Hand-over after the visit to the kiosk chain

They run iced-coffee counters in railway stations and own and repair the equipment themselves. They want a six-axis collaborative arm with a parallel gripper that takes filled cups from the coffee machine and sets them upright on the worktop. They need 200 a year. It is a middle-priced product: price counts, but an idle counter costs them more. Their technicians must be able to change failed parts with hand tools.

The cup is thin clear PET with a 98 mm rim, 110 mm high. It is 77 mm across where it is held, 71 mm above its foot, and widens upward by 7° a side. Full, it weighs about 0.41 kg.

What is fixed or asked for:
- Payload is 2 kg at the tool face, gripper included.
- Cups are set down as far as 700 mm from the base axis. The base makes a half turn in 2 s.
- The arm stands on a steel shelf 95 mm below the worktop's surface. The shelf has four M6 threads and two 6 mm pins on a 110 mm circle. The arm rises through a slot 100 mm wide, open at the back.
- Mass is at most 14 kg with the gripper, since one technician fits it.
- The tool face is ISO 9409-1-50-4-M6, because other tools will follow.
- Their cabinet supplies 48 V behind an 8 A fuse, two more 48 V lines fused at 1 A each, and CAN. Its stop button cuts all the 48 V lines.

When stopped or without power, the arm must stay where it is and keep the cup. Staff must be able to free a trapped person without motor power. There is no fence, so contact will be assessed to ISO/TS 15066.

Expect coffee drips and a damp cloth every night, but no hose. No cables may run along the outside of the arm. People on every side should see that it is live. The colours are orange and charcoal.

## Design

**The farthest cup sets the links**

The shoulder axis lies 150 mm over the shelf, 55 mm over the worktop. I make the upper arm 210 mm and the forearm 290 mm. The wrist drops 162 mm from the fourth axis to the sixth, and the cup stands 351 mm out from the fifth.

With a cup on the worktop, the fourth axis is 178 mm above the shoulder axis. The straight arm then spans √(500² − 178²) = 467 mm, so the cup is 818 mm forward. It is also 161 mm to the side, which puts it 834 mm from the base axis.

The links lie side by side. A fork round the elbow would centre the load, but it would have to straddle a barrel 140 mm long. The price of the offset is that some links can meet, so the controller must keep them 25 mm apart.

**What the shoulder has to hold**

The worst pose is level, with the wrist turned so that the load lies farthest out. I estimate 3.1 kg of upper arm at 0.105 m, 2.0 kg of forearm at 0.40 m, and 5.0 kg of wrists, gripper and load at a mean 0.69 m. That gives (0.33 + 0.80 + 3.45) × 9.81 = 45 N·m. The same sum gives about 27 N·m at the elbow, 9 at the fourth axis and 7 at the fifth. The base axis is vertical and the cup sits close to the sixth, so both carry little gravity torque.

**A hollow drive that passes the slot**

A planetary gearhead would be cheaper, but the usual ones have no bore for wires. I use hollow strain wave reducers with crossed roller bearings, in two sizes. Three large joints are 90 mm across and three small ones 76 mm.

- **Large:** 0.6 N·m motor × 121 × 0.7 = 51 N·m, rated 50, peak 70.
- **Small:** 0.2 N·m × 101 × 0.7 = 14 N·m, peak 36.

The next larger reducer is 90 mm across. With the 5 mm wall that I have round the 80 mm one, its barrel would fill the 100 mm slot. Only the first joint stands in the slot, but one large drive for three joints keeps the customer's spares few. The cost is gear life: 50 N·m is close to the reducer's limit for average torque and well above its full-life rating.

At 120°/s the base motor turns at 20 × 121 = 2420 rpm. Spring-applied brakes hold 0.6 × 121 = 73 N·m and 0.2 × 101 = 20 N·m, above every gravity torque worked out here.

**One cartridge, built on the bench**

Motor, brake, reducer, encoders and drive board form a cartridge that slides into its housing from the joint's mouth. The stator is bonded into a turned 6061 sleeve. The rotor sits on a hollow 42CrMo4 shaft, ground where bearings and seals run.

The reducer pushes its wave generator along the axis. The rear bearing is therefore clamped under a steel cap, and the front one floats under a wave spring. This keeps the motor encoder's reading gap independent of the load.

Two dowels carry torque into the next link. In a large joint they sit on a 71 mm circle, so 70 N·m puts 70 000 / 71 = 986 N on each 4 mm pin, or 78 MPa in shear. Eight countersunk screws draw the link onto the output flange, and an NBR band hides them.

**Castings for the limbs, nylon for the lids**

Seven A356 sand castings make the limbs. Milling these hollow shapes from bar would waste most of the metal, and seven die-casting tools don't pay at 200 a year. Walls are 3.5 mm, with 2 mm of stock where they are machined.

Each long link is two castings joined by a spigot and eight M4 screws. Each half with a drive then has one main bore, and the wiring can be clipped in while the link is open. The thinnest ring of the upper splice is the socket, 58 × 76 mm outside and 51 × 69 mm inside. At 70 N·m it sees 70 000 × 29 / 420 000 = 4.8 MPa with its rounded corners, before the screw holes are counted. Silicone sleeves cover the screws.

Behind each drive a slanting PA12 cover opens the housing. The six covers come in four shapes, so printing from powder avoids four moulds. A foam gasket, squeezed from 3 to 2 mm, closes each one.

The base is turned from bar, because it is round apart from its holes. The flange body and tool plate start on the lathe too.

**Wires through six turning joints**

A slip ring in each joint would allow endless turning, but nobody asked for that. Six fine-stranded wires, but only four at the last joint, run from board to board through a 9 mm tube in each joint. In a large joint they twist over about 120 mm, so 175° each way is some 1460° per metre. I allow 2000 for the thickest wire. There are no hard stops, so the controller alone protects the wires from overtwisting. It can't hold back a joint that is freed by hand, so each joint needs a stop, still to be designed.

**Stopping, and letting go of a person**

Separate 48 V lines feed the brakes and the gate drivers. When the cabinet cuts them, the bridges stop switching and the springs close the brakes, whatever the firmware does. To free someone, staff switch on the brake line alone, remove a joint's cover and hold the button under it while supporting the arm.

**The cup end**

The gripper is bought: 10 to 50 N, 40 mm total stroke, with its own brake. Milled jaws carry silicone pads that follow the cup's taper. At full opening the jaw lips stand 94 mm apart, round a cup that is 80 mm at the jaws' upper edge. An LED strip under an opal acrylic ring runs almost right round the flange. The ring is 90 mm across and stands 7 mm out past the last wrist, so that it shows from behind. The gripper's short lead plugs in beside it.

**Assembly and service**

Each cartridge is run in on the bench, loaded into its housing and screwed down. The long links are spliced, then everything is joined from the base outward. Covers go on last, before the gripper.

Only stators, rotors, tubes, encoder rings and dowels are bonded within a drive. Brakes, bearings, seals and reducers come off with keys, circlip pliers and ordinary bearing and seal tools.

**Check against the brief**

- **Payload, 2 kg:** met on static torque, 45 against 50 N·m at the shoulder, from estimated masses. Steady work at full reach and load will shorten reducer life. Life over the counter's daily cycle isn't shown and must be worked out before release; if it is too short at the shoulder or elbow, that joint needs the next larger reducer, which the slot doesn't bar.
- **Reach, 700 mm:** met, 834 mm at worktop height.
- **Half turn in 2 s:** met on paper without a cup, at about 1.6 s, since 180 / 120 = 1.5 s plus starting and stopping. At full reach the jaws then move at 1.7 m/s, which the contact assessment may not allow. Missed with a full cup carried level at that reach: 2.1² × 0.83 = 3.7 m/s² lifts the coffee about 17 mm at the wall, and the rim is 7 mm above it. The arm must then tilt the cup, on a path not yet worked out, or turn more slowly if the customer agrees.
- **Slot and shelf:** met. The barrel has 5 mm on each side, and the foot fits the 110 mm pattern.
- **Mass, 14 kg:** met by estimate. The budget is 10.9 kg with gripper, and the links added up singly give 11.9 kg. To be weighed.
- **Tool face:** met, ISO 9409-1-50-4-M6.
- **Supply:** met on the 1 A lines, with 0.6 A for the brakes and 0.02 A for the gate drivers. Open on the 8 A line: the controller limits the sum of the axes to 7.8 A, which leaves the fuse no margin in a warm cabinet. The limit must be reset from the fuse's derating curve.
- **Holding when stopped:** met at rest by the brakes in all six joints and the gripper. How far a moving arm runs on after a stop is to be tested.
- **Freeing a person:** missed. It is slow and takes a tool, because three screws must come out first, and the cabinet must be able to switch on the brake line alone. In a power cut that line is dead too, so the customer must be asked for a backup supply. Before release the button must move to the outside of the cover, sealed and guarded, where staff can press it without tools; whether it fits beside the wires there is to be worked out. Freeing someone is then to be tested.
- **Contact to ISO/TS 15066:** to be tested. Contact is sensed from motor current alone. The controller monitors limits on speed and joint torque, set so that both a blow and a squeeze stay within what these tests allow, so the fast half turn may have to be made with the arm drawn in.
- **Cup not crushed:** to be tested with wet cups.
- **Drips and damp cloth:** to be tested. I claim no IP number, and the cover screws seal only under their heads. On the shoulder and first wrist their wells open upward and hold drips, so sealing washers must be added.
- **Wiring:** met. Beyond the base only the gripper's own lead shows.
- **Light seen from every side:** met on paper past the last wrist, which would hide a ring of its own width from straight behind. From 1 m behind, the wrist hides all that lies within 38 × 1157 / 1011 = 43.5 mm of its axis at the ring, and the ring reaches 45 mm. The price is a 7 mm ledge to wipe. Whether the rim is bright enough from there, and whether other links hide it in the working poses, is to be tested.
- **Colours:** met on the limbs. The band at the flange and the gripper's side plates are charcoal too, but the flange body, tool plate, adapter and jaws are silver in the model and must be anodised charcoal to keep the pair.
- **Repair with hand tools:** met in layout, with repair time to be tested. Joint zeros need calibrating afterwards.
- **Middle price:** not costed. Quotes for drives and castings at 200 a year are needed first.

The model doesn't have the joint stops, the sealing washers or the outside release button yet: its button is still under the cover.

design.py (build123d, millimetres) builds the pieces and their assembly, and ends with product, the parts list, where each made piece names the folder of its shop programs. Its other words: bodies: what moves as one, the first standing still; joins: how the copies of a body hold; joints: a tree, each at 0 in the pose drawn; couples: gears, screws, belts and cables; order: each copy with the way it comes from, and how far; show: about six seconds of the product at work; stands: false if it is held, hung or bolted down; mounted: what a wall, door or bench holds; yearly: how many are made in a year; spec: the ratings, loads, sizes and flows of such a product; drives: what moves each axis; tools: tool points with their payload; unit: two parts of one bought reducer or screw; harnesses: wires and cables with their ends, holds and runs, cut to length. Part 1 of 3:

FILE: design.py
"""Six-axis collaborative arm with a parallel gripper that serves cold cups."""
import functools
import math
from dataclasses import dataclass

from build123d import *


# ---------------------------------------------------------------- axes and links
SHOULDER_HEIGHT = 150  # foot to J2
UPPER_ARM = 210  # J2 to J3
FOREARM = 290  # J3 to J4
WRIST_DROP = 162  # J4 to J6, along J5
UPPER_ARM_LEAN = 18  # back from upright
FOREARM_RISE = 39.5  # up from level
FOREARM_TAPER = 2  # degrees, of its outer face
CROWN = 300  # radius across the inner and outer faces of the long links
WALL = 3.5  # castings
STOCK = 2  # left on the castings for machining
CORE_CORNER = 2.5
THROAT = 2  # inside corner of the mitred housings

# ---------------------------------------------------------------- fits and fasteners
# Cap screws are class 12.9 and flat ones 10.9; all screws and spacers go in with thread locker, and each reducer sits on flange sealant.
LEAD_IN = 0.4  # usual chamfer on turned edges and bore mouths; some drive pieces have a smaller one
SLIP = 0.04  # off a pilot's diameter
FIT = 0.01  # off the diameters that centre the wave generator and the encoder rings: h5 in H6
FLAT_PLAY = 0.08  # off the width over a rotor shaft's ground flats, which drive but don't centre
BOND = 0.06  # on the diameter of a bonded seat
PRESS = 0.01  # on the diameter of a bearing seat
PITCH = {2: 0.4, 2.5: 0.45, 3: 0.5, 4: 0.7, 6: 1, 8: 1, 16: 1.5}  # M8 and M16 are the sockets' fine threads
CLEARANCE = {2: 2.4, 2.5: 2.9, 3: 3.4, 4: 4.5, 6: 6.6}
CAP_HEAD = {2: 3.8, 2.5: 4.5, 3: 5.5, 4: 7, 6: 10}  # ISO 4762
KEY = {2: 1.5, 2.5: 2, 3: 2.5, 4: 3, 6: 5}
FLAT_HEAD = 2.24  # ISO 10642, in diameters
SUNK = 0.2  # flat heads lie this far under their band
DRAW = 0.1  # a neck screw's thread lies this far off its countersink, so that its cone draws the neck onto the rim
DOWEL_PLAY = 0.02

# ---------------------------------------------------------------- covers, bands and splices
COVER_WALL = 2.5
COVER_GAP, COVER_SEAM = 0.4, 0.3  # over the rim, and at the cover's thin end
GASKET, GASKET_GAP, GASKET_WIDE = 3, 2, 2.5  # free, and as the cover's bosses let it be squeezed
GROOVE_WIDE, GROOVE_LIP, GROOVE_ROOF = 3, 0.8, 1.5  # the gasket's groove in the cover
SILL, RIM_BEAD = 4, 3.5  # carry the gasket across the thin end, and round the opening
COVER_BOSS, COVER_WELL, COVER_HOLE, COVER_FLOOR = 8.4, 6, 3.6, 2.5
LUG_D, LUG_HIGH, LUG_SPOT = 8, 11, 9  # cast lugs that take the cover screws
BAND_THICK = 1.5
BAND_GAP = 0.3
BAND_STRETCH, SLEEVE_STRETCH = 0.021, 1.2  # bands (by this share) and sleeves (by these mm) are moulded under size, and drawn unstretched
NECK_GAP = 0.5  # between a neck and the mouth that it turns on
NECK_DOWELS, NECK_LUG = (45, 270), 10  # two dowels take the joint's torque, and fit one way only
SPLICE_SLEEVE, SPLICE_SOCKET, SPLICE_SPIGOT = 2, 3.5, 6.5  # walls, from the outside in
SPLICE_WEB = 4
SPLICE_SCREW_PITCH = 18

# ---------------------------------------------------------------- what all six drives share; z = 0 is the housing's mouth
OUTPUT_FACE = -2
CASE_FACE = -13.5
GEAR_RECESS = -7
SCREWS = 8  # in an output flange's web, and round its rim
LIP_SEAL_FACE, LIP_SEAL_WIDE, SEAL_PRESS = -3, 7, 0.2
LEDGE = 7  # at its bore; it thickens toward the wall
HUB_D, HUB_BACK, HUB_PILOT, HUB_FRONT, HUB_CIRCLE = 34, -6.8, 20, 2.5, 26.5
ORING_D, ORING_CORD = 31, 1.5
ORING_BORE, ORING_GROOVE, ORING_AT = 31.6, 2, -4.5  # squeezes the cord by 20%
TUBE_D, TUBE_BORE, TUBE_FRONT, TUBE_SEAT = 12, 9, 1, 11  # the larger bus plug is 7.9 over its corners
BEARING_BORE, BEARING_D, BEARING_WIDE = 17, 26, 5  # 6803
TAIL_BORE, TAIL_D, TAIL_WIDE, TAIL_RELIEF = 10, 15, 4, 13.5  # 6700
SHAFT_SEAL_D, NOSE_SEAL_D, SHAFT_SEAL_WIDE, SEAL_LAND = 23, 21, 3, 21
SHAFT_TIP, SHAFT_TIP_D = -4.5, 14.9  # 15 h11, for the nose seal; it passes between the wave generator's flats
SHAFT_NOSE, SHAFT_COLLAR, SHAFT_END, SHAFT_FLATS, SHAFT_BORE = -10, -7.7, 16, 15, 12.8
CIRCLIP_BORE, CIRCLIP_GROOVE, CIRCLIP_THICK = 15.2, 1.1, 1  # DIN 471, 16
ROTOR_SEAT, ROTOR_COLLAR = 19, 22
PILOT, PILOT_RIM = 1.5, 2
DIAPHRAGM_AT, FLEX_WALL = 2, 0.5  # the reducer's diaphragm, from the face of its bolt boss
SEAL_BOSS_D, SEAL_BOSS, BEARING_BOSS_D, SLEEVE_POCKET = 28, 2.5, 32, 2.5
SLEEVE_PLAY = 0.4  # off the sleeve's flange: only the reducer centres the cartridge in its housing
SLEEVE_FLANGE, SLEEVE_WALL, SLEEVE_END, WAIST_WALL = 4, 6, 10, 2.5
REAR_PLATE = 6
# The reducer pushes its wave generator along the axis with up to 83 N, either way. The rear bearing takes this; the front one floats under the wave spring.
BEARING_SHOULDER_D, BEARING_SHOULDER, WAVE_SPRING = 24, 1.5, 1
CAP_D, CAP_FLAT, CAP_THICK, CAP_RECESS, CAP_CIRCLE = 35.6, 15, 2, 36, 31
CAP_NIP = 0.15  # the outer ring stands this far out of its seat, so that the cap clamps even the narrowest bearing
CAP_SCREW, CAP_SCREW_SUNK = (2, 8), 0.5  # under the brake, tightened to 0.1 N m
LEAD_SLOT, MOTOR_LEAD_ANGLE, BRAKE_LEAD_ANGLE = 6, 160, 200
BRAKE_D, BRAKE_CIRCLE, BRAKE_FOOT = 37, 31.5, 8
RING_D, RING_BORE, RING_THICK = 34.5, 19.5, 1.5
POLE_PAIRS, POLE_WIDE, TRACK_PITCH = 32, 1.5, 3.6  # iC-MU150: the master track, and the nonius track inside it
READER_RADIUS = POLE_PAIRS * POLE_WIDE / math.pi - TRACK_PITCH / 2
READER_GAP = 1.4  # board to ring, 0.5 clear of the reader
RING_HUB_D, RING_HUB_LONG, RING_HUB_LIP = 25, 5.8, 1
SET_SCREW_D, SET_SCREW, SET_THREAD = 2, 4, 4.5  # flat point, tightened to 0.1 N m: it turns only a ring and its hub
PILLAR_CIRCLE, PILLAR_FLATS, PILLAR_STUD, STACK_PILLAR = 44, 4.5, 5, 10
BOARD_THICK, BOARD_SCREW_HOLE = 1.6, 2.7
DRIVE_BOARD, ENCODER_BOARD, TOOL_BOARD, BASE_BOARD = (57, 12.5, 22.5), (51, 14, 21), (51, 10, 0), (62, 0, 0)  # diameter, hole, axis to the flat
POWER_IN_PLUG, POWER_OUT_PLUG, SIGNAL_IN_PLUG, SIGNAL_OUT_PLUG = (12, 18), (12, -18), (0.5, 23), (0.5, -23)
MOTOR_PLUG, BRAKE_PLUG, STACK_PLUG = (-18.75, 4), (-18.75, -7.5), (0, -21)
STACK_PITCH, STACK_WIDE, STACK_PIN, STACK_TAILS = 1.27, 3.4, 0.4, 5.6  # the 2 x 3 stacking pair between encoder board and drive board
HEADER_BODY, HEADER_POST, SOCKET_BODY, SOCKET_DEEP = 5.2, 3, 4.4, 4  # over the 10 mm pillars the posts go 2.6 into the socket, and the bodies stay 0.4 apart
BRACKET_THICK, BRACKET_ARM, BRACKET_BOSS, BRACKET_CORNER, BRACKET_WEB, BRACKET_HOLE = 2.5, 6, 19, 3.5, 1.5, 9.5
GROMMET_D, GROMMET_LIP, GROMMET_BORE, GROMMET_PRESS = 12, 1.5, 2.6, 0.4  # the bus is 2.7 to 3.6 across
DOWEL_D, DOWEL_LONG = 3, 8
CLIP_BASE, CLIP_HIGH, CLIP_BORE = 12, 4.5, 4


@dataclass(frozen=True)
class Size:
    """One size of joint."""
    name: str
    d: float
    band: float
    spigot: float  # output flange in the next link's neck
    rim_bore: float
    web: float
    gear_d: float
    gear_back: float
    output_d: float
    cup_d: float
    boss_bore: float  # of the flexspline's bolt boss, H7
    case_circle: float
    case_holes: int
    case_screw: tuple
    holding_screw: tuple
    output_circle: float
    neck_screw: tuple
    neck_screw_at: float
    neck_dowel: tuple
    waist: float
    stator_d: float
    stator_long: float
    rotor_d: float
    lead_radius: float
    brake_long: float
    ratio: int  # flexspline held and ring out: one more than the reducer's name says
    rated: float  # N m: motor x ratio x 0.7, within the gear's lasting torque
    peak: float  # N m: the gear's repeated peak

    neck = property(lambda s: s.d - 2 * BAND_THICK)
    rim_top = property(lambda s: s.band + 1)
    seal_d = property(lambda s: s.gear_d + 2)
    seat = property(lambda s: s.gear_back - SLEEVE_FLANGE)
    sleeve_d = property(lambda s: s.stator_d + 2 * SLEEVE_WALL)
    ledge_bore = property(lambda s: s.case_circle - 2 * s.case_screw[0])
    sleeve_front = property(lambda s: s.gear_back + SEAL_BOSS)
    front_bearing = property(lambda s: s.gear_back - 2.5 - BEARING_WIDE)
    stator_front = property(lambda s: s.front_bearing - 1)
    stator_back = property(lambda s: s.stator_front - s.stator_long)
    rotor_front = property(lambda s: s.stator_front - 2)
    sleeve_back = property(lambda s: s.stator_back - 3.5)
    plate_back = property(lambda s: s.sleeve_back - REAR_PLATE)
    rear_bearing = property(lambda s: s.plate_back + BEARING_SHOULDER)
    pillar = property(lambda s: s.brake_long + 8)
    encoder = property(lambda s: s.plate_back - s.pillar)
    motor_ring = property(lambda s: s.encoder + READER_GAP)
    output_ring = property(lambda s: s.encoder - BOARD_THICK - READER_GAP)
    shaft_tail = property(lambda s: s.motor_ring + RING_HUB_LIP)
    board = property(lambda s: s.encoder - BOARD_THICK - STACK_PILLAR)
    bracket = property(lambda s: s.board - BOARD_THICK - STACK_PILLAR - BRACKET_THICK)


# The reducers have the faces of the SHG-17 and SHG-14 hat units.
LARGE = Size("Large", d=90, band=12, spigot=78, rim_bore=64, web=5, gear_d=80, gear_back=-32, output_d=60, cup_d=44, boss_bore=60,
             case_circle=74, case_holes=12, case_screw=(3, 30), holding_screw=(3, 22), output_circle=54,
             neck_screw=(4, 10), neck_screw_at=6.8, neck_dowel=(4, 10), waist=17,
             stator_d=50, stator_long=22, rotor_d=31, lead_radius=22, brake_long=17, ratio=121, rated=50, peak=70)
SMALL = Size("Small", d=76, band=9, spigot=65, rim_bore=53, web=4, gear_d=70, gear_back=-26, output_d=50, cup_d=35, boss_bore=48,
             case_circle=64, case_holes=8, case_screw=(3, 25), holding_screw=(3, 16), output_circle=44,
             neck_screw=(3, 8), neck_screw_at=5, neck_dowel=(3, 8), waist=15,
             stator_d=38, stator_long=18, rotor_d=25.5, lead_radius=17.5, brake_long=12, ratio=101, rated=14, peak=36)
TAIL_SEAT = BRACKET_WEB + GROMMET_LIP + 0.5  # the tail bearing's shoulder, from the back of its bracket


@dataclass(frozen=True)
class Lid:
    """The slanting cut that parts a cover from its housing. Heights count from the barrel's closed end."""
    height: float  # of the cut, on the axis
    slant: float
    tongue: float  # from the axis to the cover's thin end
    heel_screw: tuple  # x, height of its seat
    side_screws: tuple  # x, y, height of their seats


@dataclass(frozen=True)
class Link:
    """A casting: a barrel along -z from its mouth, and a branch along +x, round (a mitred elbow) or boxy (a long link's back)."""
    size: Size
    length: float
    reach: float
    corner: float
    lid: Lid = None
    wide: float = 0
    thick: float = 0
    blend: float = 0
    taper: float = 0
    splice: float = 0
    socket: bool = False

    depth = property(lambda k: k.length - k.size.d / 2)
    end_thick = property(lambda k: round(k.thick - k.reach * math.tan(math.radians(k.taper))))


SHOULDER_LID = Lid(height=33, slant=27, tongue=56, heel_screw=(-31, 54), side_screws=(43, 16, 17))
ARM_LID = Lid(height=28, slant=23, tongue=56, heel_screw=(-37.5, 45), side_screws=(46, 14, 13))
HEAD_LID = Lid(height=28, slant=30, tongue=43, heel_screw=(-30.5, 47), side_screws=(35, 12, 12))
WRIST_LID = Lid(height=26, slant=32, tongue=35, heel_screw=(-30, 46.5), side_screws=(24, 11, 15))

SHOULDER = Link(LARGE, length=145, reach=63, corner=14, lid=SHOULDER_LID)
ARM_ROOT = Link(LARGE, length=140, reach=100, corner=14, lid=ARM_LID, wide=62, thick=80, blend=16, splice=18, socket=True)
ARM_HEAD = Link(**{**vars(ARM_ROOT), "reach": UPPER_ARM - ARM_ROOT.reach - ARM_ROOT.splice, "socket": False})
FORE_ROOT = Link(LARGE, length=86, reach=228, corner=11, wide=54, thick=63, blend=12, taper=FOREARM_TAPER, splice=12, socket=True)
FORE_HEAD = Link(SMALL, length=126, reach=FOREARM - FORE_ROOT.reach - FORE_ROOT.splice, corner=FORE_ROOT.corner, lid=HEAD_LID,
                 wide=FORE_ROOT.wide, thick=FORE_ROOT.end_thick, blend=5, splice=FORE_ROOT.splice)
WRIST_1 = Link(SMALL, length=140, reach=41, corner=11, lid=WRIST_LID)
WRIST_2 = Link(SMALL, length=148, reach=WRIST_DROP - WRIST_1.depth - SMALL.band, corner=WRIST_1.corner, lid=WRIST_LID)

# ---------------------------------------------------------------- base
BASE_TOP = SHOULDER_HEIGHT - SHOULDER.depth
FOOT_D, FOOT_THICK, FOOT_CIRCLE, FOOT_DOWEL = 124, 10, 110, 6
BASE_BORE, BASE_RECESS_D, BASE_RECESS, BASE_COVER_CIRCLE, BASE_COVER_THICK = 74, 92, 4, 82, 1.5
BASE_LEDGE, STANDOFF_D, STANDOFF_LONG = 8, 4.2, 6
INLET_HEIGHT, INLET_FACE, INLET_SPOT, INLET_THREAD, INLET_LONG = 24, 43, 22, 16, 10
BASE_PLUGS = (-21, -7), (-21, 7), (0, -24), (0, 24)  # power in and out, signals in and out

# ---------------------------------------------------------------- tool; z counts from the mouth of the second wrist, x is up
FLANGE_D, LENS_D, LENS_EDGE, LENS_END = 70, 90, 2, 20  # the light ring shows past the wrist
STRIP_SEAT, STRIP_GROOVE, STRIP_AT, STRIP_WIDE, STRIP_THICK, STRIP_LONG = 65, 6, 15.5, 5, 2, 200
STRIP_LEAD_ANGLE, STRIP_LEAD_AT, STRIP_LEAD_HOLE = 200, 16.5, 3
TOOL_LEDGE, TOOL_LEDGE_BORE, TOOL_BOARD_BORE, FLANGE_BORE = 13.5, 38, 54, 56
RELIEF_CIRCLE, RELIEF_WIDE, RELIEF_ARC = 41, 12, 68  # leaves three lugs under the tool board
FLANGE_END, TOOL_FACE, PLATE_SCREW_CIRCLE, PLATE_SCREW_SEAT = 52, 65, 62, 55.5
PLATE_POCKET, PLATE_WEB = 40, 2.5
BAY_CIRCLE, BAY_FLOOR, BAYS = 53, 22, ((39.5, 23), (129.5, 56), (219.5, 56), (309.5, 56))  # start and arc; they thin the wall between screws and socket
ISO_D, ISO_SPIGOT, ISO_CIRCLE, ISO_RECESS, ISO_RECESS_DEEP, ISO_DOWEL = 63, 6, 50, 31.5, 6, 6  # ISO 9409-1-50-4-M6
OUTLET_AT, OUTLET_FACE, OUTLET_SPOT, OUTLET_THREAD, OUTLET_LONG = 37, 34, 16, 8, 8  # M8 socket on the far side
OUTLET_NOSE, OUTLET_END, NUT_FLATS, NUT_THICK = 5, 11, 13, 4
TOOL_POWER_PLUG, TOOL_SIGNAL_PLUG, TOOL_IO_PLUG, TOOL_LIGHT_PLUG = (-0.5, -19), (11, -15), (0, 13), (-3, -11)
PLUG_AXIS, PLUG_LONG = 53, 24
ADAPTER_BACK, ADAPTER_END, MOUNT_END, MOUNT_FLOOR, MOUNT_POCKET, MOUNT_POCKET_HIGH, MOUNT_CORNER = 60, 68, 95, 6, 47, 57, 6
GRIPPER_WIDE, GRIPPER_HIGH, GRIPPER_BEVEL = 60, 66, 11
RIDGE_TOP, RIDGE_FROM = 38, 74
RIDGE_WALL = 3  # the mount's ridge is hollow
NOSE_FROM, NOSE_END, NOSE_WIDE, NOSE_HIGH = 147, 174, 66, 56
TRIM_SCREW_AT = 125
GLAND_AT, GLAND_OUT, GLAND_LONG = 134, 12, 10  # the elbow by which the lead leaves
SIDE_PLATE_LONG, SIDE_PLATE_HIGH, SIDE_PLATE_THICK, SIDE_SCREW_SEAT = 50, 44, 6, 2
SIDE_SCREW_ROWS, SIDE_SCREW_PITCH = (83, 110), 25
SIDE_SCREW_MIDDLE = sum(SIDE_SCREW_ROWS) / 2 - ADAPTER_END - SIDE_PLATE_LONG / 2
SIDE_POCKETS, SIDE_POCKET_DEEP = ((0, 44, 12, 0), (SIDE_SCREW_MIDDLE, 38, 16, 90)), 4  # middle, length, width and angle of the slots in its back
FINGER_IN, FINGER_OUT, FINGER_END, FINGER_HIGH = 4, 14, 194, 20
STROKE, OVERTRAVEL = 17, 3  # each finger's way outward and inward from the cup
RACK, RACK_AT = 5, 165
JAW_HIGH, JAW_ROOT, JAW_TAB, JAW_SCREW_AT, JAW_IN, JAW_OUT, JAW_FILLET = 25, 178, 6, 187, 40.4, 48, 4.2
JAW_LIP, JAW_FLARE = 30, 36  # open, the lips stand 94 apart and their tips 106, and pass the cup's 80
PAD_ARC, PAD_HIGH, PAD_SQUEEZE, PAD_BED, PAD_BED_AT = 40, 23, 0.3, 30, 12.8
CUP_AT, CUP_RIM_D, CUP_TOP, CUP_BOTTOM, CUP_GRIP, CUP_TAPER, CUP_WALL = 241, 98, 39, -71, 38.5, 7, 0.4


# ================================================================ helpers
def sin(angle):
    return math.sin(math.radians(angle))


def cos(angle):
    return math.cos(math.radians(angle))


def polar(radius, angle, z=0):
    return radius * cos(angle), radius * sin(angle), z


UP = (Align.CENTER, Align.CENTER, Align.MIN)
DOWN = (Align.CENTER, Align.CENTER, Align.MAX)
FLIP = Rot(180, 0, 0)


def on_circle(d, z, count, start=0, flip=False):
    """Places on a bolt circle, looking along +z, or along -z if flipped."""
    return [Pos(*polar(d / 2, start + k * 360 / count, z)) * Rot(180 * flip, 0, 0) for k in range(count)]


def around(d, z, count, start=0):
    """Places round a cylinder, looking outward."""
    return [Rot(0, 0, start + k * 360 / count) * Pos(d / 2, 0, z) * Rot(0, 90, 0) for k in range(count)]


@dataclass
class Holes:
    """Like holes. Each place is a mouth, with its z out of the metal; depth is that of the full diameter or thread."""
    note: str
    places: list
    d: float
    depth: float
    tapped: bool = False
    reamed: bool = False
    flat: bool = False
    sink: float = 0
    run_out: float = 0.8  # drilled beyond a reamer

    drill = property(lambda h: h.d - PITCH[h.d] if h.tapped else h.d - 0.2 * h.reamed)
    drill_depth = property(lambda h: h.depth + (2 * PITCH[h.d] if h.tapped else h.run_out * h.reamed))
    point = property(lambda h: 0 if h.flat else 0.3 * h.drill)


def cut_holes(*patterns):
    """Takes the patterns out of the part that is being built."""
    for h in patterns:
        r, core = h.d / 2, h.drill / 2
        mouth = [(h.sink / 2 + 0.1, 0.1), (r, r - h.sink / 2)] if h.sink else [(r, 0.1)]
        pilot = [(core, -h.depth), (core, -h.drill_depth)] if core < r else []
        tool = revolve(half_section([(0, 0.1), *mouth, (r, -h.depth), *pilot, (0, -h.drill_depth - h.point)]), Axis.Z, mode=Mode.PRIVATE)
        with Locations(*h.places):
            add(tool, mode=Mode.SUBTRACT)


def dowel_holes(note, places, d, long):
    """Take half of a dowel."""
    return Holes(note, places, d + DOWEL_PLAY, long / 2 + 0.5, reamed=True, run_out=0.1)


def half_section(points):
    """A sketch to revolve about z, from (radius, z) corners."""
    with BuildSketch(Plane.XZ) as sketch:
        with BuildLine():
            Polyline(*points, close=True)
        make_face()
    return sketch.sketch


def stepped(outside, inside, chamfer=LEAD_IN):
    """Corners of a turned piece, its outer edges chamfered. Both lists run z, diameter, z, diameter ... z with z rising."""
    flank = lambda steps: [(steps[k] / 2, steps[k + side]) for k in range(1, len(steps), 2) for side in (-1, 1)]
    sharp, corners = [Vector(p) for p in flank(outside) + flank(inside)[::-1]], []
    for before, here, after in zip(sharp[-1:] + sharp[:-1], sharp, sharp[1:] + sharp[:1]):
        back, on = before - here, after - here
        if here.X > 0 and on.cross(back).Z > 0:
            corners += [here + way.normalized() * min(chamfer, 0.6 * back.length, 0.6 * on.length) for way in (back, on)]
        else:
            corners.append(here)
    return [(round(p.X, 3), round(p.Y, 3)) for p in corners]


def annulus(d, bore, z=0):
    with BuildSketch(Plane.XY.offset(z)) as sketch:
        Circle(d / 2)
        Circle(bore / 2, mode=Mode.SUBTRACT)
    return sketch.sketch


def double_d(z):
    """The bore of what the rotor shaft drives by its flats."""
    with BuildSketch(Plane.XY.offset(z)) as sketch:
        Circle(SHAFT_END / 2)
        Rectangle(SHAFT_END + 1, SHAFT_FLATS, mode=Mode.INTERSECT)
    return sketch.sketch


# ================================================================ skins
def elbow_skin(link, inset):
    """Two barrels of one diameter that meet in a mitre, rounded at heel and throat."""
    r, heel, throat = link.size.d / 2 - inset, link.corner - inset, THROAT + inset
    mitres = []
    with BuildPart() as part:
        for angle in range(0, 91, 15):
            outer = Vector(-r + heel * (1 - cos(angle)), 0, -link.depth - r + heel * (1 - sin(angle)))
            inner = Vector(r + throat * (1 - cos(angle)), 0, -link.depth + r + throat * (1 - sin(angle)))
            mitres.append(Plane((outer + inner) / 2, x_dir=inner - outer, z_dir=(inner - outer).cross(Vector(0, 1, 0))))
            with BuildSketch(mitres[-1]):
                Ellipse((inner - outer).length / 2, r)
        loft()
        branch = Plane((link.reach, 0, -link.depth), x_dir=(0, 0, 1), z_dir=(1, 0, 0))
        for end, mitre, keep in ((Plane.XY, mitres[0], Keep.TOP), (branch, mitres[-1], Keep.BOTTOM)):
            with BuildPart():
                with BuildSketch(end):
                    Circle(r)
                extrude(amount=-2 * link.length)
                split(bisect_by=mitre, keep=keep)
    return part.part


def tee_skin(link, inset):
    """A barrel and a crowned, boxy back that share their outer face, blended where they meet."""
    r, corner, crown = link.size.d / 2 - inset, link.corner - inset, CROWN - inset
    with BuildPart() as part:
        Cylinder(r, link.length + 10, align=DOWN, rotation=(0, 0, 180))
        with BuildSketch(Plane.YZ) as back:
            with Locations((0, -link.length - 10)):
                Rectangle(link.wide - 2 * inset, link.thick + 20, align=(Align.CENTER, Align.MIN))
            with Locations((0, link.thick - link.length - CROWN)):
                Circle(crown, mode=Mode.INTERSECT)
            fillet(back.vertices().group_by(Axis.Y)[-1], corner)
        extrude(amount=link.reach)
        with Locations(Pos(0, 0, -link.length) * Rot(0, -link.taper, 0) * Pos(0, 0, CROWN)):
            Cylinder(crown, 2 * FOREARM, rotation=(0, -90, 0), mode=Mode.INTERSECT)
        on_barrel = lambda p: p.X > 0 and abs(math.hypot(p.X, p.Y) - r) < 0.01
        fillet([e for e in part.edges() if all(on_barrel(e @ t) for t in (0, 0.5, 1))], link.blend + inset)
        fillet([e for e in part.faces().sort_by(Axis.Z)[0].edges() if e.center().X < link.reach - 0.1], corner)
    return part.part


@functools.cache
def skin(link, inset=0):
    """The outer body of a link and its cover, or what lies inset within it."""
    return (tee_skin if link.wide else elbow_skin)(link, inset)


def port(link):
    """Where the mouth of the joint that this link's neck turns on lies; None if it has no neck."""
    if not link.wide:
        return Plane((link.reach + link.size.band, 0, -link.depth), x_dir=(0, 0, 1), z_dir=(-1, 0, 0)).location
    return None if link.lid else Pos(0, 0, link.size.band) * FLIP


def splice_plane(link):
    """Across the end of a link's back, looking outward."""
    return Plane((link.reach, 0, link.thick - link.length - link.end_thick / 2), x_dir=(0, 1, 0), z_dir=(1, 0, 0))


def splice_section(link, inset, along=0):
    with BuildSketch(splice_plane(link).offset(along)) as sketch:
        RectangleRounded(link.wide - 2 * inset, link.end_thick - 2 * inset, max(link.corner - inset, 4))
    return sketch.sketch


def splice_passage(link):
    """How far in from the skin the cored way through a splice begins."""
    return SPLICE_SLEEVE + SPLICE_SOCKET + (STOCK if link.socket else SPLICE_SPIGOT)


def splice_places(link, inset):
    """Two screws in each of the four faces."""
    faces = zip(range(0, 360, 90), (link.wide, link.end_thick) * 2)
    return [splice_plane(link).location * Rot(0, 0, angle) * Pos(across / 2 - inset, side * SPLICE_SCREW_PITCH / 2, link.splice / 2) * Rot(0, 90, 0)
            for angle, across in faces for side in (-1, 1)]


def lid_plane(link):
    """The rim under a cover, looking outward."""
    slant = link.lid.slant
    return Plane((0, 0, link.lid.height - link.length), x_dir=(cos(slant), 0, -sin(slant)), z_dir=(-sin(slant), 0, -cos(slant)))


def lid_space(link, gap=0, seam=None):
    """All that lies on the cover's side of the seam."""
    with BuildPart() as part:
        with BuildSketch(lid_plane(link).offset(gap)):
            Rectangle(3 * link.size.d, 2 * link.size.d)
        extrude(amount=link.size.d)
        split(bisect_by=Plane.YZ.offset(link.lid.tongue - (seam or gap)), keep=Keep.BOTTOM)
    return part.part


@functools.cache
def groove_edge(link):
    """The outer edge of the gasket's groove, on the rim's plane: it leaves the cover a full lip from the seam up to the groove's roof."""
    planes = [lid_plane(link).offset(high) for high in (COVER_GAP, GASKET_GAP)]
    with BuildPart():
        foot, roof = [plane.to_local_coords(section(skin(link, GROOVE_LIP), plane, mode=Mode.PRIVATE)) for plane in planes]
    return (foot & roof).face().outer_wire()


def groove_outline(link, inset):
    """What lies inset within that edge, cut off straight at the cover's thin end."""
    edge, stations = groove_edge(link), [k / 120 for k in range(120)]
    across = [(edge @ t, (edge % t).cross(Vector(0, 0, 1))) for t in stations]
    with BuildSketch() as sketch:
        with BuildLine():
            Spline(*[p - n * math.copysign(inset, n.dot(p)) for p, n in across], periodic=True)
        make_face()
        split(bisect_by=Plane.YZ.offset((link.lid.tongue - COVER_SEAM) / cos(link.lid.slant) - GROOVE_LIP - inset), keep=Keep.BOTTOM)
    return sketch.sketch


def rim_shelf(link, low, high):
    """The shelf round a cover's opening, in to the groove's inner lip, between two heights over the rim."""
    with BuildPart() as part:
        with BuildSketch(lid_plane(link).offset(low)):
            with Locations((link.lid.tongue / cos(link.lid.slant), 0)):
                Rectangle(2 * link.size.d, 2 * link.size.d, align=(Align.MAX, Align.CENTER))
            add(groove_outline(link, GROOVE_WIDE + GROOVE_LIP), mode=Mode.SUBTRACT)
        extrude(amount=high - low)
    return part.part


def gasket_section(link, wide):
    """A loop along the middle of the groove."""
    with BuildSketch() as sketch:
        add(groove_outline(link, (GROOVE_WIDE - wide) / 2))
        add(groove_outline(link, (GROOVE_WIDE + wide) / 2), mode=Mode.SUBTRACT)
    return sketch.sketch


def lug_places(link):
    """The three seats of a cover, looking toward it."""
    (heel, heel_high), (x, y, high) = link.lid.heel_screw, link.lid.side_screws
    return [Pos(px, py, h - link.length) * FLIP for px, py, h in ((heel, 0, heel_high), (x, y, high), (x, -y, high))]


def lug_outlines(link, wide):
    """From each of a cover's seats to the nearest wall, with 1 of stock over the seat."""
    outlines, r = [], link.size.d / 2
    for place, toward in zip(lug_places(link), (180, 90, -90)):
        x, y, z = place.position
        with BuildSketch(Plane.XY.offset(z - 1)) as sketch:
            with Locations(Pos(x, y) * Rot(0, 0, toward) * Pos(r / 2, 0)):
                SlotCenterToCenter(r, wide)
        outlines.append(sketch.sketch)
    return outlines


def neck_places(size, d, draw=0):
    return around(d, size.neck_screw_at - draw, SCREWS, 180 / SCREWS)


def neck_dowel_places(size, z):
    return [Pos(*polar((size.spigot + size.rim_bore) / 4, angle, z)) for angle in NECK_DOWELS]


def neck_holes(size, mouth=Location()):
    """What a neck needs to sit on an output flange."""
    m = size.neck_screw[0]
    return [Holes("neck screws", [mouth * p for p in neck_places(size, size.neck)], CLEARANCE[m], 6, sink=FLAT_HEAD * m + 2 * SUNK),
            dowel_holes("neck dowels", [mouth * p * FLIP for p in neck_dowel_places(size, size.rim_top)], *size.neck_dowel)]


def case_places(size, z, holding=False):
    """Two opposite holes of the reducer hold the cartridge together; the others take the screws into the housing."""
    places = on_circle(size.case_circle, z, size.case_holes, 180 / size.case_holes)
    return [p for k, p in enumerate(places) if (2 * k % size.case_holes == 0) == holding]


def case_dowel_places(size, z):
    return on_circle(size.case_circle, z, 1, 180)


def link_holes(link):
    size, holes = link.size, {}
    if link.lid:
        holes["case"] = Holes("drive screws", case_places(size, size.seat), size.case_screw[0], 9.5, tapped=True)
        holes["case dowel"] = dowel_holes("drive's dowel", case_dowel_places(size, size.seat), DOWEL_D, DOWEL_LONG)
        holes["spots"] = Holes("cover seats", [p * Pos(0, 0, 20) for p in lug_places(link)], LUG_SPOT, 20, flat=True)
        holes["cover"] = Holes("cover screws", lug_places(link), 3, 7, tapped=True)
    if port(link):
        holes["neck"], holes["neck dowels"] = neck_holes(size, port(link))
    if link.socket:
        holes["splice"] = Holes("splice screws", splice_places(link, SPLICE_SLEEVE), CLEARANCE[4], 5, sink=FLAT_HEAD * 4 + 2 * SUNK)
    elif link.splice:
        holes["splice"] = Holes("splice screws", splice_places(link, SPLICE_SLEEVE + SPLICE_SOCKET), 4, SPLICE_SPIGOT + 2, tapped=True)
    return holes


def neck_lugs(size):
    """Behind a neck's shoulder, for its dowels, with 1 of stock over them."""
    with BuildSketch(Plane.XY.offset(size.rim_top - 1)) as sketch:
        with Locations(*[Rot(0, 0, angle) * Pos((size.spigot + size.rim_bore) / 4 + NECK_LUG / 2, 0) for angle in NECK_DOWELS]):
            SlotCenterToCenter(NECK_LUG, NECK_LUG)
        Circle(size.neck / 2 - 1, mode=Mode.INTERSECT)
    return sketch.sketch


@functools.cache
def hollow(link):
    """The cored room in a casting, with the drive's ledge, the neck's shoulder and lugs, and the cover's sill, bead and lugs left standing"""
    size, r = link.size, link.size.d / 2
    with BuildPart() as part:
        add(skin(link, WALL))
        if link.splice:
            split(bisect_by=Plane.YZ.offset(link.reach - SPLICE_WEB), keep=Keep.BOTTOM)
            fillet(part.faces().sort_by(Axis.X)[-1].edges(), CORE_CORNER)
            extrude(splice_section(link, splice_passage(link), -SPLICE_WEB), amount=SPLICE_WEB + link.splice + STOCK)
        if port(link):
            bore = size.spigot - 2 * STOCK
            extrude(port(link) * annulus(size.neck - 1, bore), amount=size.rim_top + 3, mode=Mode.SUBTRACT)
            with Locations(port(link) * Pos(0, 0, -STOCK)):
                Cylinder(bore / 2, size.rim_top + STOCK, align=UP)
            extrude(port(link) * neck_lugs(size), amount=size.neck_dowel[1] / 2 + 5, mode=Mode.SUBTRACT)
        if link.lid:
            mouth, ledge, under = size.gear_d / 2 - STOCK, size.ledge_bore / 2 - STOCK, size.seat - LEDGE + STOCK
            revolve(half_section([(r, 1), (mouth, 1), (mouth, size.seat + 2 * STOCK), (mouth - STOCK, size.seat + STOCK), (ledge, size.seat + STOCK),
                                  (ledge, under), (r, under - r + ledge)]), Axis.Z, mode=Mode.SUBTRACT)
            for outline in lug_outlines(link, LUG_D):
                extrude(outline, amount=LUG_HIGH + 1, mode=Mode.SUBTRACT)
            with Locations((link.lid.tongue, 0, -link.length)):
                Box(2 * SILL, size.d, link.lid.height - (link.lid.tongue - SILL) * math.tan(math.radians(link.lid.slant)) + RIM_BEAD, align=UP, mode=Mode.SUBTRACT)
            add(rim_shelf(link, -RIM_BEAD, STOCK), mode=Mode.SUBTRACT)
    return part.part


def housing(link):
    size = link.size
    with BuildPart() as part:
        add(skin(link))
        if port(link):
            with Locations(port(link) * Pos(0, 0, NECK_GAP)):
                Cylinder(size.neck / 2, size.band - NECK_GAP, align=UP)
        if link.splice:
            extrude(splice_section(link, SPLICE_SLEEVE + (0 if link.socket else SPLICE_SOCKET + SLIP)), amount=link.splice - (0 if link.socket else NECK_GAP))
            if not link.socket:
                chamfer(part.faces().sort_by(Axis.X)[-1].edges(), LEAD_IN)
        add(hollow(link), mode=Mode.SUBTRACT)
        if link.socket:
            extrude(splice_section(link, SPLICE_SLEEVE + SPLICE_SOCKET), amount=link.splice, mode=Mode.SUBTRACT)
            chamfer(part.faces().sort_by(Axis.X)[-1].inner_wires()[0].edges(), LEAD_IN)
        if port(link):
            r = size.spigot / 2
            bore = half_section([(0, NECK_GAP), (r + LEAD_IN, NECK_GAP), (r, NECK_GAP + LEAD_IN), (r, size.rim_top), (0, size.rim_top)])
            revolve(port(link) * bore, Axis.Z.located(port(link)), mode=Mode.SUBTRACT)
        if link.lid:
            r, ledge, under = size.gear_d / 2, size.ledge_bore / 2, size.seat - LEDGE - 1
            seal, step = size.seal_d / 2, LIP_SEAL_FACE - LIP_SEAL_WIDE
            revolve(half_section([(0, 0), (seal + LEAD_IN, 0), (seal, -LEAD_IN), (seal, step), (r + LEAD_IN, step), (r, step - LEAD_IN), (r, size.seat),
                                  (ledge, size.seat), (ledge, under), (0, under)]), Axis.Z, mode=Mode.SUBTRACT)
            add(lid_space(link), mode=Mode.SUBTRACT)
        cut_holes(*link_holes(link).values())
    return part.part


def cover(link):
    """A shell whose three screw wells are webbed to its wall, with a groove round its rim for the gasket."""
    with BuildPart() as part:
        add(lid_space(link, COVER_GAP, COVER_SEAM))
        with BuildPart(mode=Mode.SUBTRACT):
            add(skin(link, COVER_WALL))
            split(bisect_by=Plane.YZ.offset(link.lid.tongue - COVER_SEAM - COVER_WALL), keep=Keep.BOTTOM)
            for web in lug_outlines(link, LUG_SPOT):
                extrude(web, amount=link.size.d, both=True, mode=Mode.SUBTRACT)
            add(rim_shelf(link, 0, GASKET_GAP + GROOVE_ROOF), mode=Mode.SUBTRACT)
        with Locations(*lug_places(link)):
            Cylinder(COVER_BOSS / 2, link.size.d, align=UP)
        add(skin(link), mode=Mode.INTERSECT)
        with BuildSketch(lid_plane(link).offset(GASKET_GAP)):
            add(gasket_section(link, GROOVE_WIDE))
        extrude(amount=-GASKET_GAP, dir=lid_plane(link).z_dir, mode=Mode.SUBTRACT)
        with Locations(*lug_places(link)):
            Cylinder(COVER_HOLE / 2, COVER_FLOOR, align=UP, mode=Mode.SUBTRACT)
            with Locations((0, 0, COVER_FLOOR)):
                Cylinder(COVER_WELL / 2, link.size.d, align=UP, mode=Mode.SUBTRACT)
    return part.part


def make_gasket(link):
    """Self-adhesive closed-cell foam, stuck into the cover's groove on the bench; the housing's rim squeezes it by a third. z = 0 is its bare face"""
    with BuildPart() as part:
        extrude(gasket_section(link, GASKET_WIDE), amount=GASKET, dir=(0, 0, 1))
    return part.part


def make_shoulder():
    return housing(SHOULDER)


def make_upper_arm_root():
    return housing(ARM_ROOT)


def make_upper_arm_head():
    return housing(ARM_HEAD)


def make_forearm():
    return housing(FORE_ROOT)


def make_forearm_head():
    return housing(FORE_HEAD)


def make_first_wrist():
    return housing(WRIST_1)


def make_second_wrist():
    return housing(WRIST_2)


def make_shoulder_cover():
    return cover(SHOULDER)


def make_upper_arm_cover():
    return cover(ARM_ROOT)


def make_forearm_cover():
    return cover(FORE_HEAD)


def make_wrist_cover():
    return cover(WRIST_1)


def make_band(size):
    """Hides the neck screws and closes the gap of a joint."""
    with BuildPart() as part:
        extrude(annulus(size.d, round(size.neck * (1 - BAND_STRETCH), 1), BAND_GAP), amount=size.band - BAND_GAP)
    return part.part


def make_splice_sleeve(link):
    """Hides the screws of a splice, flush with the link's back."""
    with BuildPart() as part:
        with BuildSketch(Plane.XY.offset(BAND_GAP)) as sketch:
            Rectangle(link.wide, link.thick + 2)
            for side in (-1, 1):
                with Locations((0, side * (CROWN - link.thick / 2))):
                    Circle(CROWN, mode=Mode.INTERSECT)
            fillet(sketch.vertices(), link.corner)
            wall = SPLICE_SLEEVE + SLEEVE_STRETCH / 2
            RectangleRounded(link.wide - 2 * wall, link.thick - 2 * wall, link.corner - wall, mode=Mode.SUBTRACT)
        extrude(amount=link.splice - 2 * BAND_GAP)
    return part.part


# ================================================================ the drive's made pieces
def plate_screw_places(size, z):
    return on_circle(size.stator_d + SLEEVE_WALL, z, 3, 90, flip=True)


def pillar_places(z, flip=True):
    return on_circle(PILLAR_CIRCLE, z, 3, flip=flip)


def brake_screw_places(z):
    return on_circle(BRAKE_CIRCLE, z, 3, 60, flip=True)


def cap_screw_places(z):
    return on_circle(CAP_CIRCLE, z, 3, MOTOR_LEAD_ANGLE + 60, flip=True)


def output_places(size, z):
    return on_circle(size.output_circle, z, SCREWS)


def dowel_places(size, z):
    return on_circle(size.output_circle, z, 1, 180 / SCREWS)


def hub_screw_places(z):
    return on_circle(HUB_CIRCLE, z, 3)


def sleeve_profile(size):
    front = size.sleeve_front
    return stepped([size.sleeve_back, size.sleeve_d, size.seat, size.gear_d - SLEEVE_PLAY, size.gear_back, size.boss_bore - FIT, size.gear_back + PILOT, SEAL_BOSS_D, front],
                   [size.sleeve_back, size.stator_d + BOND, size.stator_front, size.stator_d - 3, size.front_bearing,
                    BEARING_D, size.front_bearing + BEARING_WIDE + WAVE_SPRING, SEAL_LAND, front - SHAFT_SEAL_WIDE, SHAFT_SEAL_D, front], 0.3)


def sleeve_waist(size):
    """Diameter, middle and width."""
    return size.stator_d + 2 * WAIST_WALL, size.sleeve_back + SLEEVE_END + size.waist / 2, size.waist


def sleeve_holes(size):
    return [Holes("rear plate screws", plate_screw_places(size, size.sleeve_back), 2.5, 7, tapped=True),
            Holes("drive screws", case_places(size, size.gear_back), CLEARANCE[size.case_screw[0]], SLEEVE_FLANGE + 0.5),
            Holes("holding screws", case_places(size, size.gear_back, holding=True), size.holding_screw[0], SLEEVE_FLANGE + 1, tapped=True),
            Holes("dowel", case_dowel_places(size, size.gear_back), DOWEL_D + DOWEL_PLAY, SLEEVE_FLANGE + 0.5, reamed=True)]


def make_motor_sleeve(size):
    """Carries the stator, the front bearing and the shaft seal; its flange is screwed under the reducer, and dowelled to the housing.
    It bears on the flexspline's rigid bolt boss only, centres in that boss's bore, and is recessed behind the diaphragm."""
    d, middle, wide = sleeve_waist(size)
    recess = size.boss_bore - 2 * PILOT_RIM
    with BuildPart() as part:
        revolve(half_section(sleeve_profile(size)), Axis.Z)
        extrude(annulus(size.gear_d, d, middle), amount=wide / 2, both=True, mode=Mode.SUBTRACT)
        extrude(annulus(recess, SEAL_BOSS_D, size.gear_back), amount=PILOT, mode=Mode.SUBTRACT)
        extrude(annulus(recess, BEARING_BOSS_D, size.gear_back), amount=-SLEEVE_POCKET, mode=Mode.SUBTRACT)
        cut_holes(*sleeve_holes(size))
    return part.part


def rear_plate_profile(size):
    """The bearing's outer ring stops on a shoulder, from which the motor encoder's gap counts."""
    front = size.sleeve_back + PILOT
    return stepped([size.plate_back, size.sleeve_d, size.sleeve_back, size.stator_d + BOND - FIT, front],
                   [size.plate_back, BEARING_SHOULDER_D, size.rear_bearing, BEARING_D, size.rear_bearing + BEARING_WIDE - CAP_NIP, CAP_RECESS, front], 0.3)


def rear_plate_holes(size):
    through, m = REAR_PLATE + PILOT + 1, CAP_SCREW[0]
    return [Holes("plate screws", plate_screw_places(size, size.plate_back), CLEARANCE[2.5], REAR_PLATE + 0.5),
            Holes("pillars", pillar_places(size.plate_back), 2.5, through, tapped=True),
            Holes("brake screws", brake_screw_places(size.plate_back), 2, through - 1, tapped=True),
            Holes("bearing cap screws", cap_screw_places(size.plate_back), CLEARANCE[m], through - 1, sink=FLAT_HEAD * m + 2 * CAP_SCREW_SUNK)]


def make_rear_plate(size):
    """Carries the rear bearing, the brake and the board's pillars; the motor's leads leave by its slot."""
    with BuildPart() as part:
        revolve(half_section(rear_plate_profile(size)), Axis.Z)
        with BuildSketch(Plane.XY.offset(size.plate_back)):
            with Locations(Rot(0, 0, MOTOR_LEAD_ANGLE) * Pos(size.lead_radius + 10, 0)):
                SlotCenterToCenter(20, LEAD_SLOT)
        extrude(amount=REAR_PLATE + PILOT, mode=Mode.SUBTRACT)
        cut_holes(*rear_plate_holes(size))
    return part.part


CAP_THREADS = Holes("bearing cap screws", cap_screw_places(0), CAP_SCREW[0], CAP_THICK + 1, tapped=True)


def cap_outline():
    """Whichever way it lies, the motor's leads pass one of its three flats."""
    with BuildSketch() as sketch:
        add(annulus(CAP_D, BEARING_SHOULDER_D))
        RegularPolygon(CAP_FLAT, 3, major_radius=False, rotation=MOTOR_LEAD_ANGLE + 60, mode=Mode.INTERSECT)
    return sketch.sketch


def make_bearing_cap():
    """Clamps the rear bearing's outer ring to its shoulder in the rear plate."""
    with BuildPart() as part:
        extrude(cap_outline(), amount=CAP_THICK)
        cut_holes(CAP_THREADS)
    return part.part


def shaft_seats(size):
    """From and to of the two ground seats; the shaft seal runs on the front one too."""
    return (size.rear_bearing, size.rear_bearing + BEARING_WIDE), (size.front_bearing, size.sleeve_front + 1)


def circlip_grooves(size):
    """Their middles: behind the rear bearing, and before the wave generator."""
    return size.rear_bearing - CIRCLIP_GROOVE / 2, SHAFT_NOSE + CIRCLIP_GROOVE / 2


def shaft_flats(size):
    return (size.shaft_tail, size.plate_back - 1), (shaft_seats(size)[1][1] + 1, SHAFT_COLLAR)


def shaft_profile(size, grinding_stock=0):
    (a, b), (c, d) = shaft_seats(size)
    seat, end = BEARING_BORE + PRESS + grinding_stock, SHAFT_END - FIT + grinding_stock
    return stepped([size.shaft_tail, end, a, seat, b, ROTOR_SEAT - BOND, size.rotor_front, ROTOR_COLLAR, c - 1, ROTOR_SEAT, c, seat, d, end,
                    SHAFT_COLLAR, SHAFT_TIP_D + grinding_stock / 5, SHAFT_TIP], [size.shaft_tail, SHAFT_BORE, SHAFT_TIP], 0.3)


def make_rotor_shaft(size):
    """Hollow; flats at its nose drive the wave generator, and flats at its tail the brake disc and the encoder ring. Circlips keep wave generator and rear bearing on their shoulders."""
    with BuildPart() as part:
        revolve(half_section(shaft_profile(size)), Axis.Z)
        for z in circlip_grooves(size):
            extrude(annulus(BEARING_BORE, CIRCLIP_BORE, z), amount=CIRCLIP_GROOVE / 2, both=True, mode=Mode.SUBTRACT)
        for start, end in shaft_flats(size):
            with Locations(*[(0, side * ((SHAFT_FLATS - FLAT_PLAY) / 2 + 1), start) for side in (-1, 1)]):
                Box(SHAFT_END, 2, end - start, align=UP, mode=Mode.SUBTRACT)
    return part.part


def output_flange_profile(size):
    return stepped([OUTPUT_FACE, size.spigot - SLIP, size.rim_top], [OUTPUT_FACE, HUB_PILOT, OUTPUT_FACE + size.web, size.rim_bore, size.rim_top])


def output_flange_holes(size):
    top = OUTPUT_FACE + size.web
    return [Holes("output screws", output_places(size, top), CLEARANCE[3], size.web + 0.5),
            Holes("hub screws", hub_screw_places(top), CLEARANCE[2.5], size.web + 0.5),
            Holes("dowel", dowel_places(size, top), DOWEL_D + DOWEL_PLAY, size.web + 0.5, reamed=True),
            Holes("neck dowels", neck_dowel_places(size, size.rim_top), size.neck_dowel[0] + DOWEL_PLAY, size.neck_dowel[1] / 2, reamed=True),
            Holes("neck screws", neck_places(size, size.spigot, DRAW), size.neck_screw[0], (size.spigot - size.rim_bore) / 2 + 1.6, tapped=True)]


def make_output_flange(size):
    """Screwed to the reducer's output; the next link's neck slides over its rim and its two dowels."""
    with BuildPart() as part:
        revolve(half_section(output_flange_profile(size)), Axis.Z)
        cut_holes(*output_flange_holes(size))
    return part.part


def hub_profile():
    return stepped([HUB_BACK, HUB_D - SLIP, OUTPUT_FACE, HUB_PILOT - SLIP, HUB_FRONT],
                   [HUB_BACK, NOSE_SEAL_D, HUB_BACK + SHAFT_SEAL_WIDE, TUBE_D + BOND, TUBE_FRONT, TUBE_BORE, HUB_FRONT], 0.3)


HUB_THREADS = Holes("hub screws", hub_screw_places(OUTPUT_FACE), 2.5, OUTPUT_FACE - HUB_BACK + 1, tapped=True)


def make_output_hub():
    """Screwed to the back of the output flange. It closes the gear's grease room with its O-ring and the nose seal, and carries the cable tube."""
    with BuildPart() as part:
        revolve(half_section(hub_profile()), Axis.Z)
        extrude(annulus(HUB_D, ORING_BORE, ORING_AT), amount=ORING_GROOVE / 2, both=True, mode=Mode.SUBTRACT)
        cut_holes(HUB_THREADS)
    return part.part


def tube_profile(size):
    tail = size.bracket + TAIL_SEAT
    return stepped([tail, TAIL_BORE - FIT, tail + TAIL_WIDE + 0.5, TUBE_SEAT - FIT, size.output_ring, TUBE_D, TUBE_FRONT], [tail, TUBE_BORE, TUBE_FRONT], 0.15)


def make_cable_tube(size):
    """Brings the output's angle back to its encoder ring, and shields the wires from shaft and boards; its tail runs in a ball bearing."""
    with BuildPart() as part:
        revolve(half_section(tube_profile(size)), Axis.Z)
    return part.part


def ring_hub_profile(motor):
    """z = 0 is the ring's read face. The motor's hub stops with its lip on the shaft's end, the output's on the tube's shoulder."""
    bore = [0, SHAFT_BORE + 0.7, RING_HUB_LIP, SHAFT_END, RING_HUB_LONG] if motor else [0, TUBE_SEAT, RING_HUB_LONG]
    return stepped([0, RING_BORE - BOND / 2, RING_THICK, RING_HUB_D, RING_HUB_LONG], bore, 0.3 if motor else 0.15)


def set_screw_place(d):
    return around(d, (RING_THICK + RING_HUB_LONG) / 2, 1, 90)[0]

def set_screw_holes(motor):
    top = (SHAFT_END if motor else TUBE_SEAT) + 2 * SET_THREAD
    way_in = [Holes("way to the set screw", [set_screw_place(RING_HUB_D)], CLEARANCE[SET_SCREW_D], (RING_HUB_D - top) / 2)] if top < RING_HUB_D else []
    return [*way_in, Holes("set screw", [set_screw_place(top)], SET_SCREW_D, SET_THREAD + 1, tapped=True)]


def make_ring_hub(motor):
    with BuildPart() as part:
        revolve(half_section(ring_hub_profile(motor)), Axis.Z)
        cut_holes(*set_screw_holes(motor))
    return part.part


def bracket_outline():
    with BuildSketch() as sketch:
        Circle(BRACKET_BOSS / 2 + 0.5)
        with PolarLocations(PILLAR_CIRCLE / 4, 3):
            SlotCenterToCenter(PILLAR_CIRCLE / 2, BRACKET_ARM)
        fillet([v for v in sketch.vertices() if Vector(v).length < BRACKET_BOSS], BRACKET_CORNER)
    return sketch.sketch


BRACKET_HOLES = Holes("pillar screws", pillar_places(BRACKET_THICK, flip=False), CLEARANCE[2.5], BRACKET_THICK + 0.5)


def make_tail_bracket():
    """Carries the cable tube's bearing, on which it centres itself before it is screwed down, and the grommet behind it; z = 0 is its back."""
    top, seat, relief, hole = TAIL_SEAT + TAIL_WIDE, (TAIL_D - PRESS) / 2, TAIL_RELIEF / 2, BRACKET_HOLE / 2
    with BuildPart() as part:
        extrude(bracket_outline(), amount=BRACKET_THICK)
        Cylinder(BRACKET_BOSS / 2, top, align=UP)
        revolve(half_section([(0, 0), (hole, 0), (hole, BRACKET_WEB), (relief, BRACKET_WEB), (relief, TAIL_SEAT), (seat, TAIL_SEAT),
                              (seat, top - LEAD_IN), (seat + LEAD_IN, top), (0, top)]), Axis.Z, mode=Mode.SUBTRACT)
        cut_holes(BRACKET_HOLES)
    return part.part


def round_board(d, hole, flat):
    with BuildPart() as part:
        with BuildSketch():
            Circle(d / 2)
            if hole:
                Circle(hole / 2, mode=Mode.SUBTRACT)
            with PolarLocations(PILLAR_CIRCLE / 2, 3):
                Circle(BOARD_SCREW_HOLE / 2, mode=Mode.SUBTRACT)
            if flat:
                with Locations((-flat, 0)):
                    Rectangle(d, d, align=(Align.MAX, Align.CENTER), mode=Mode.SUBTRACT)
        extrude(amount=BOARD_THICK)
    return part.part


def make_drive_board():
    """The leads of motor and brake come up past its flat."""
    return round_board(*DRIVE_BOARD)


def make_encoder_board():
    """Stands between the two rings, with a reader on each face."""
    return round_board(*ENCODER_BOARD)


def make_tool_board():
    return round_board(*TOOL_BOARD)


def make_base_board():
    return round_board(*BASE_BOARD)


# ================================================================ the drive's bought units
def race(size, play):
    """The vee in which the crossed rollers run."""
    r, middle = size.output_d / 2 + play, CASE_FACE - 5
    return [(r, middle + 2), (r + 2, middle), (r, middle - 2)]


def make_flexspline(size):
    """The reducer's fixed part: the flexible cup, its diaphragm and bolt boss, and the crossed roller bearing's outer ring."""
    r, cup, boss, gap, brim = size.gear_d / 2 - 0.01, size.cup_d / 2, size.boss_bore / 2, size.output_d / 2 + 0.03, size.gear_back + DIAPHRAGM_AT
    with BuildPart() as part:
        revolve(half_section([(cup, brim), (boss, brim), (boss, size.gear_back), (r, size.gear_back), (r, CASE_FACE), (gap, CASE_FACE), *race(size, 0.03),
                              (gap, brim + FLEX_WALL), (cup + FLEX_WALL, brim + FLEX_WALL), (cup + FLEX_WALL, SHAFT_NOSE), (cup, SHAFT_NOSE)]), Axis.Z)
        cut_holes(Holes("screws", case_places(size, CASE_FACE) + case_places(size, CASE_FACE, holding=True), 3.5, CASE_FACE - size.gear_back))
    return part.part


def spline_threads(size):
    return Holes("output screws", output_places(size, OUTPUT_FACE), 3, 7.5, tapped=True)


def make_circular_spline(size):
    """The reducer's output: the toothed ring on the crossed roller bearing's inner ring."""
    r, teeth, hub, back = size.output_d / 2, size.cup_d / 2 + 0.6, HUB_D / 2, size.gear_back + 3.5
    with BuildPart() as part:
        revolve(half_section([(hub, OUTPUT_FACE), (r - LEAD_IN, OUTPUT_FACE), (r, OUTPUT_FACE - LEAD_IN), *race(size, 0), (r, back), (teeth, back),
                              (teeth, GEAR_RECESS - 1.5), (hub - 2, GEAR_RECESS - 1.5), (hub - 2, GEAR_RECESS), (hub, GEAR_RECESS)]), Axis.Z)
        cut_holes(spline_threads(size), Holes("dowel", dowel_places(size, OUTPUT_FACE), DOWEL_D, DOWEL_LONG / 2, flat=True))
    return part.part


def make_wave_generator(size):
    """The cam with its flexible bearing, drawn round"""
    with BuildPart() as part:
        with Locations((0, 0, SHAFT_NOSE)):
            Cylinder(size.cup_d / 2 - 0.05, 7, align=DOWN)
            Cylinder(ROTOR_COLLAR / 2, SHAFT_NOSE - shaft_flats(size)[1][0], align=DOWN)
        extrude(double_d(SHAFT_NOSE), amount=size.gear_back, mode=Mode.SUBTRACT)
    return part.part


def make_stator(size):
    """Twelve slots, with the potted end turns behind the stack."""
    bore = size.rotor_d + 0.8
    with BuildPart() as part:
        extrude(annulus(size.stator_d, bore, size.stator_front), amount=2 - size.stator_long)
        extrude(annulus(size.stator_d - 1, bore + 2, size.stator_back), amount=2)
        with Locations((0, 0, size.stator_front)), PolarLocations(bore / 2, 12):
            Box(1.6, 1.5, size.stator_long, align=DOWN, mode=Mode.SUBTRACT)
    return part.part


def make_rotor(size):
    with BuildPart() as part:
        extrude(annulus(size.rotor_d, ROTOR_SEAT, size.rotor_front), amount=4 - size.stator_long)
    return part.part


def make_brake(size):
    """Coil, springs, armature and end plate, with the room for the disc."""
    back = size.plate_back - size.brake_long
    with BuildPart() as part:
        extrude(annulus(BRAKE_D, ROTOR_SEAT, back), amount=size.brake_long)
        with Locations((0, 0, back + 1.5)):
            Cylinder(13.3, 2.4, align=UP, mode=Mode.SUBTRACT)
        cut_holes(Holes("heads", brake_screw_places(back), 4.2, size.brake_long - BRAKE_FOOT, flat=True),
                  Holes("screws", brake_screw_places(back), CLEARANCE[2], size.brake_long))
    return part.part


def make_brake_disc(size):
    face = size.plate_back - size.brake_long + 1.7
    with BuildPart() as part:
        with Locations((0, 0, face)):
            Cylinder(12.8, 2, align=UP)
        extrude(double_d(face), amount=2, mode=Mode.SUBTRACT)
    return part.part


def make_encoder_ring():
    """Two magnet tracks on a steel washer; z = 0 is the face that is read."""
    with BuildPart() as part:
        extrude(annulus(RING_D, RING_BORE), amount=RING_THICK)
    return part.part


def make_bearing_ring(bore, d, wide, parting, outer):
    """The balls are drawn as a ridge on the inner ring, in the outer ring's track"""
    seat, r = (d / 2, parting / 2) if outer else (bore / 2, parting / 2 - 0.05)
    with BuildPart() as part:
        revolve(half_section([(seat, 0), (r, 0), (r, wide / 2 - 0.8), (r + 0.8, wide / 2), (r, wide / 2 + 0.8), (r, wide), (seat, wide)]), Axis.Z)
    return part.part


def make_circlip():
    with BuildPart() as part:
        with BuildSketch():
            with Locations((0, -0.4)):
                Circle(CIRCLIP_BORE / 2 + 1.8)
            with Locations(*[(side * 2.3, CIRCLIP_BORE / 2 + 1.5) for side in (-1, 1)]):
                Circle(1.8)
                Circle(0.85, mode=Mode.SUBTRACT)
            Circle(CIRCLIP_BORE / 2, mode=Mode.SUBTRACT)
            Rectangle(1.4, SHAFT_END, align=(Align.CENTER, Align.MIN), mode=Mode.SUBTRACT)
        extrude(amount=CIRCLIP_THICK)
    return part.part


def make_wave_spring():
    with BuildPart() as part:
        extrude(annulus(BEARING_D - 0.5, 21.5), amount=WAVE_SPRING)
    return part.part


def make_seal(bore, d, wide):
    """A radial lip seal, open toward -z."""
    r, lip = (d + SEAL_PRESS) / 2, bore / 2
    with BuildPart() as part:
        revolve(half_section([(r, 0), (r, -wide), (r - 1, -wide), (r - 1, -1), (lip + 1.5, -1), (lip + 1.2, 0.4 - wide), (lip, 0.4 - wide),
                              (lip, 1.4 - wide), (lip + 0.6, 0)]), Axis.Z)
    return part.part


def make_o_ring():
    with BuildPart() as part:
        Torus((ORING_D + ORING_CORD) / 2, ORING_CORD / 2)
    return part.part


def make_pillar(long):
    """Hexagon spacer, M2.5 stud and thread."""
    with BuildPart() as part:
        with BuildSketch():
            RegularPolygon(PILLAR_FLATS / 2, 6, major_radius=False)
        extrude(amount=long)
        Cylinder(1.25, PILLAR_STUD, align=DOWN)
        with Locations((0, 0, long)):
            Cylinder(1.25, PILLAR_STUD + 1, align=DOWN, mode=Mode.SUBTRACT)
    return part.part


def stack_body(high):
    """The moulded body of either half of the stacking pair, with its solder tails; z = 0 is its board's face."""
    with BuildPart() as part:
        Box(STACK_WIDE, 3 * STACK_PITCH, high, align=UP)
        with GridLocations(0, STACK_PITCH, 1, 3):
            Box(STACK_TAILS, STACK_PIN, STACK_PIN, align=UP)
    return part.part
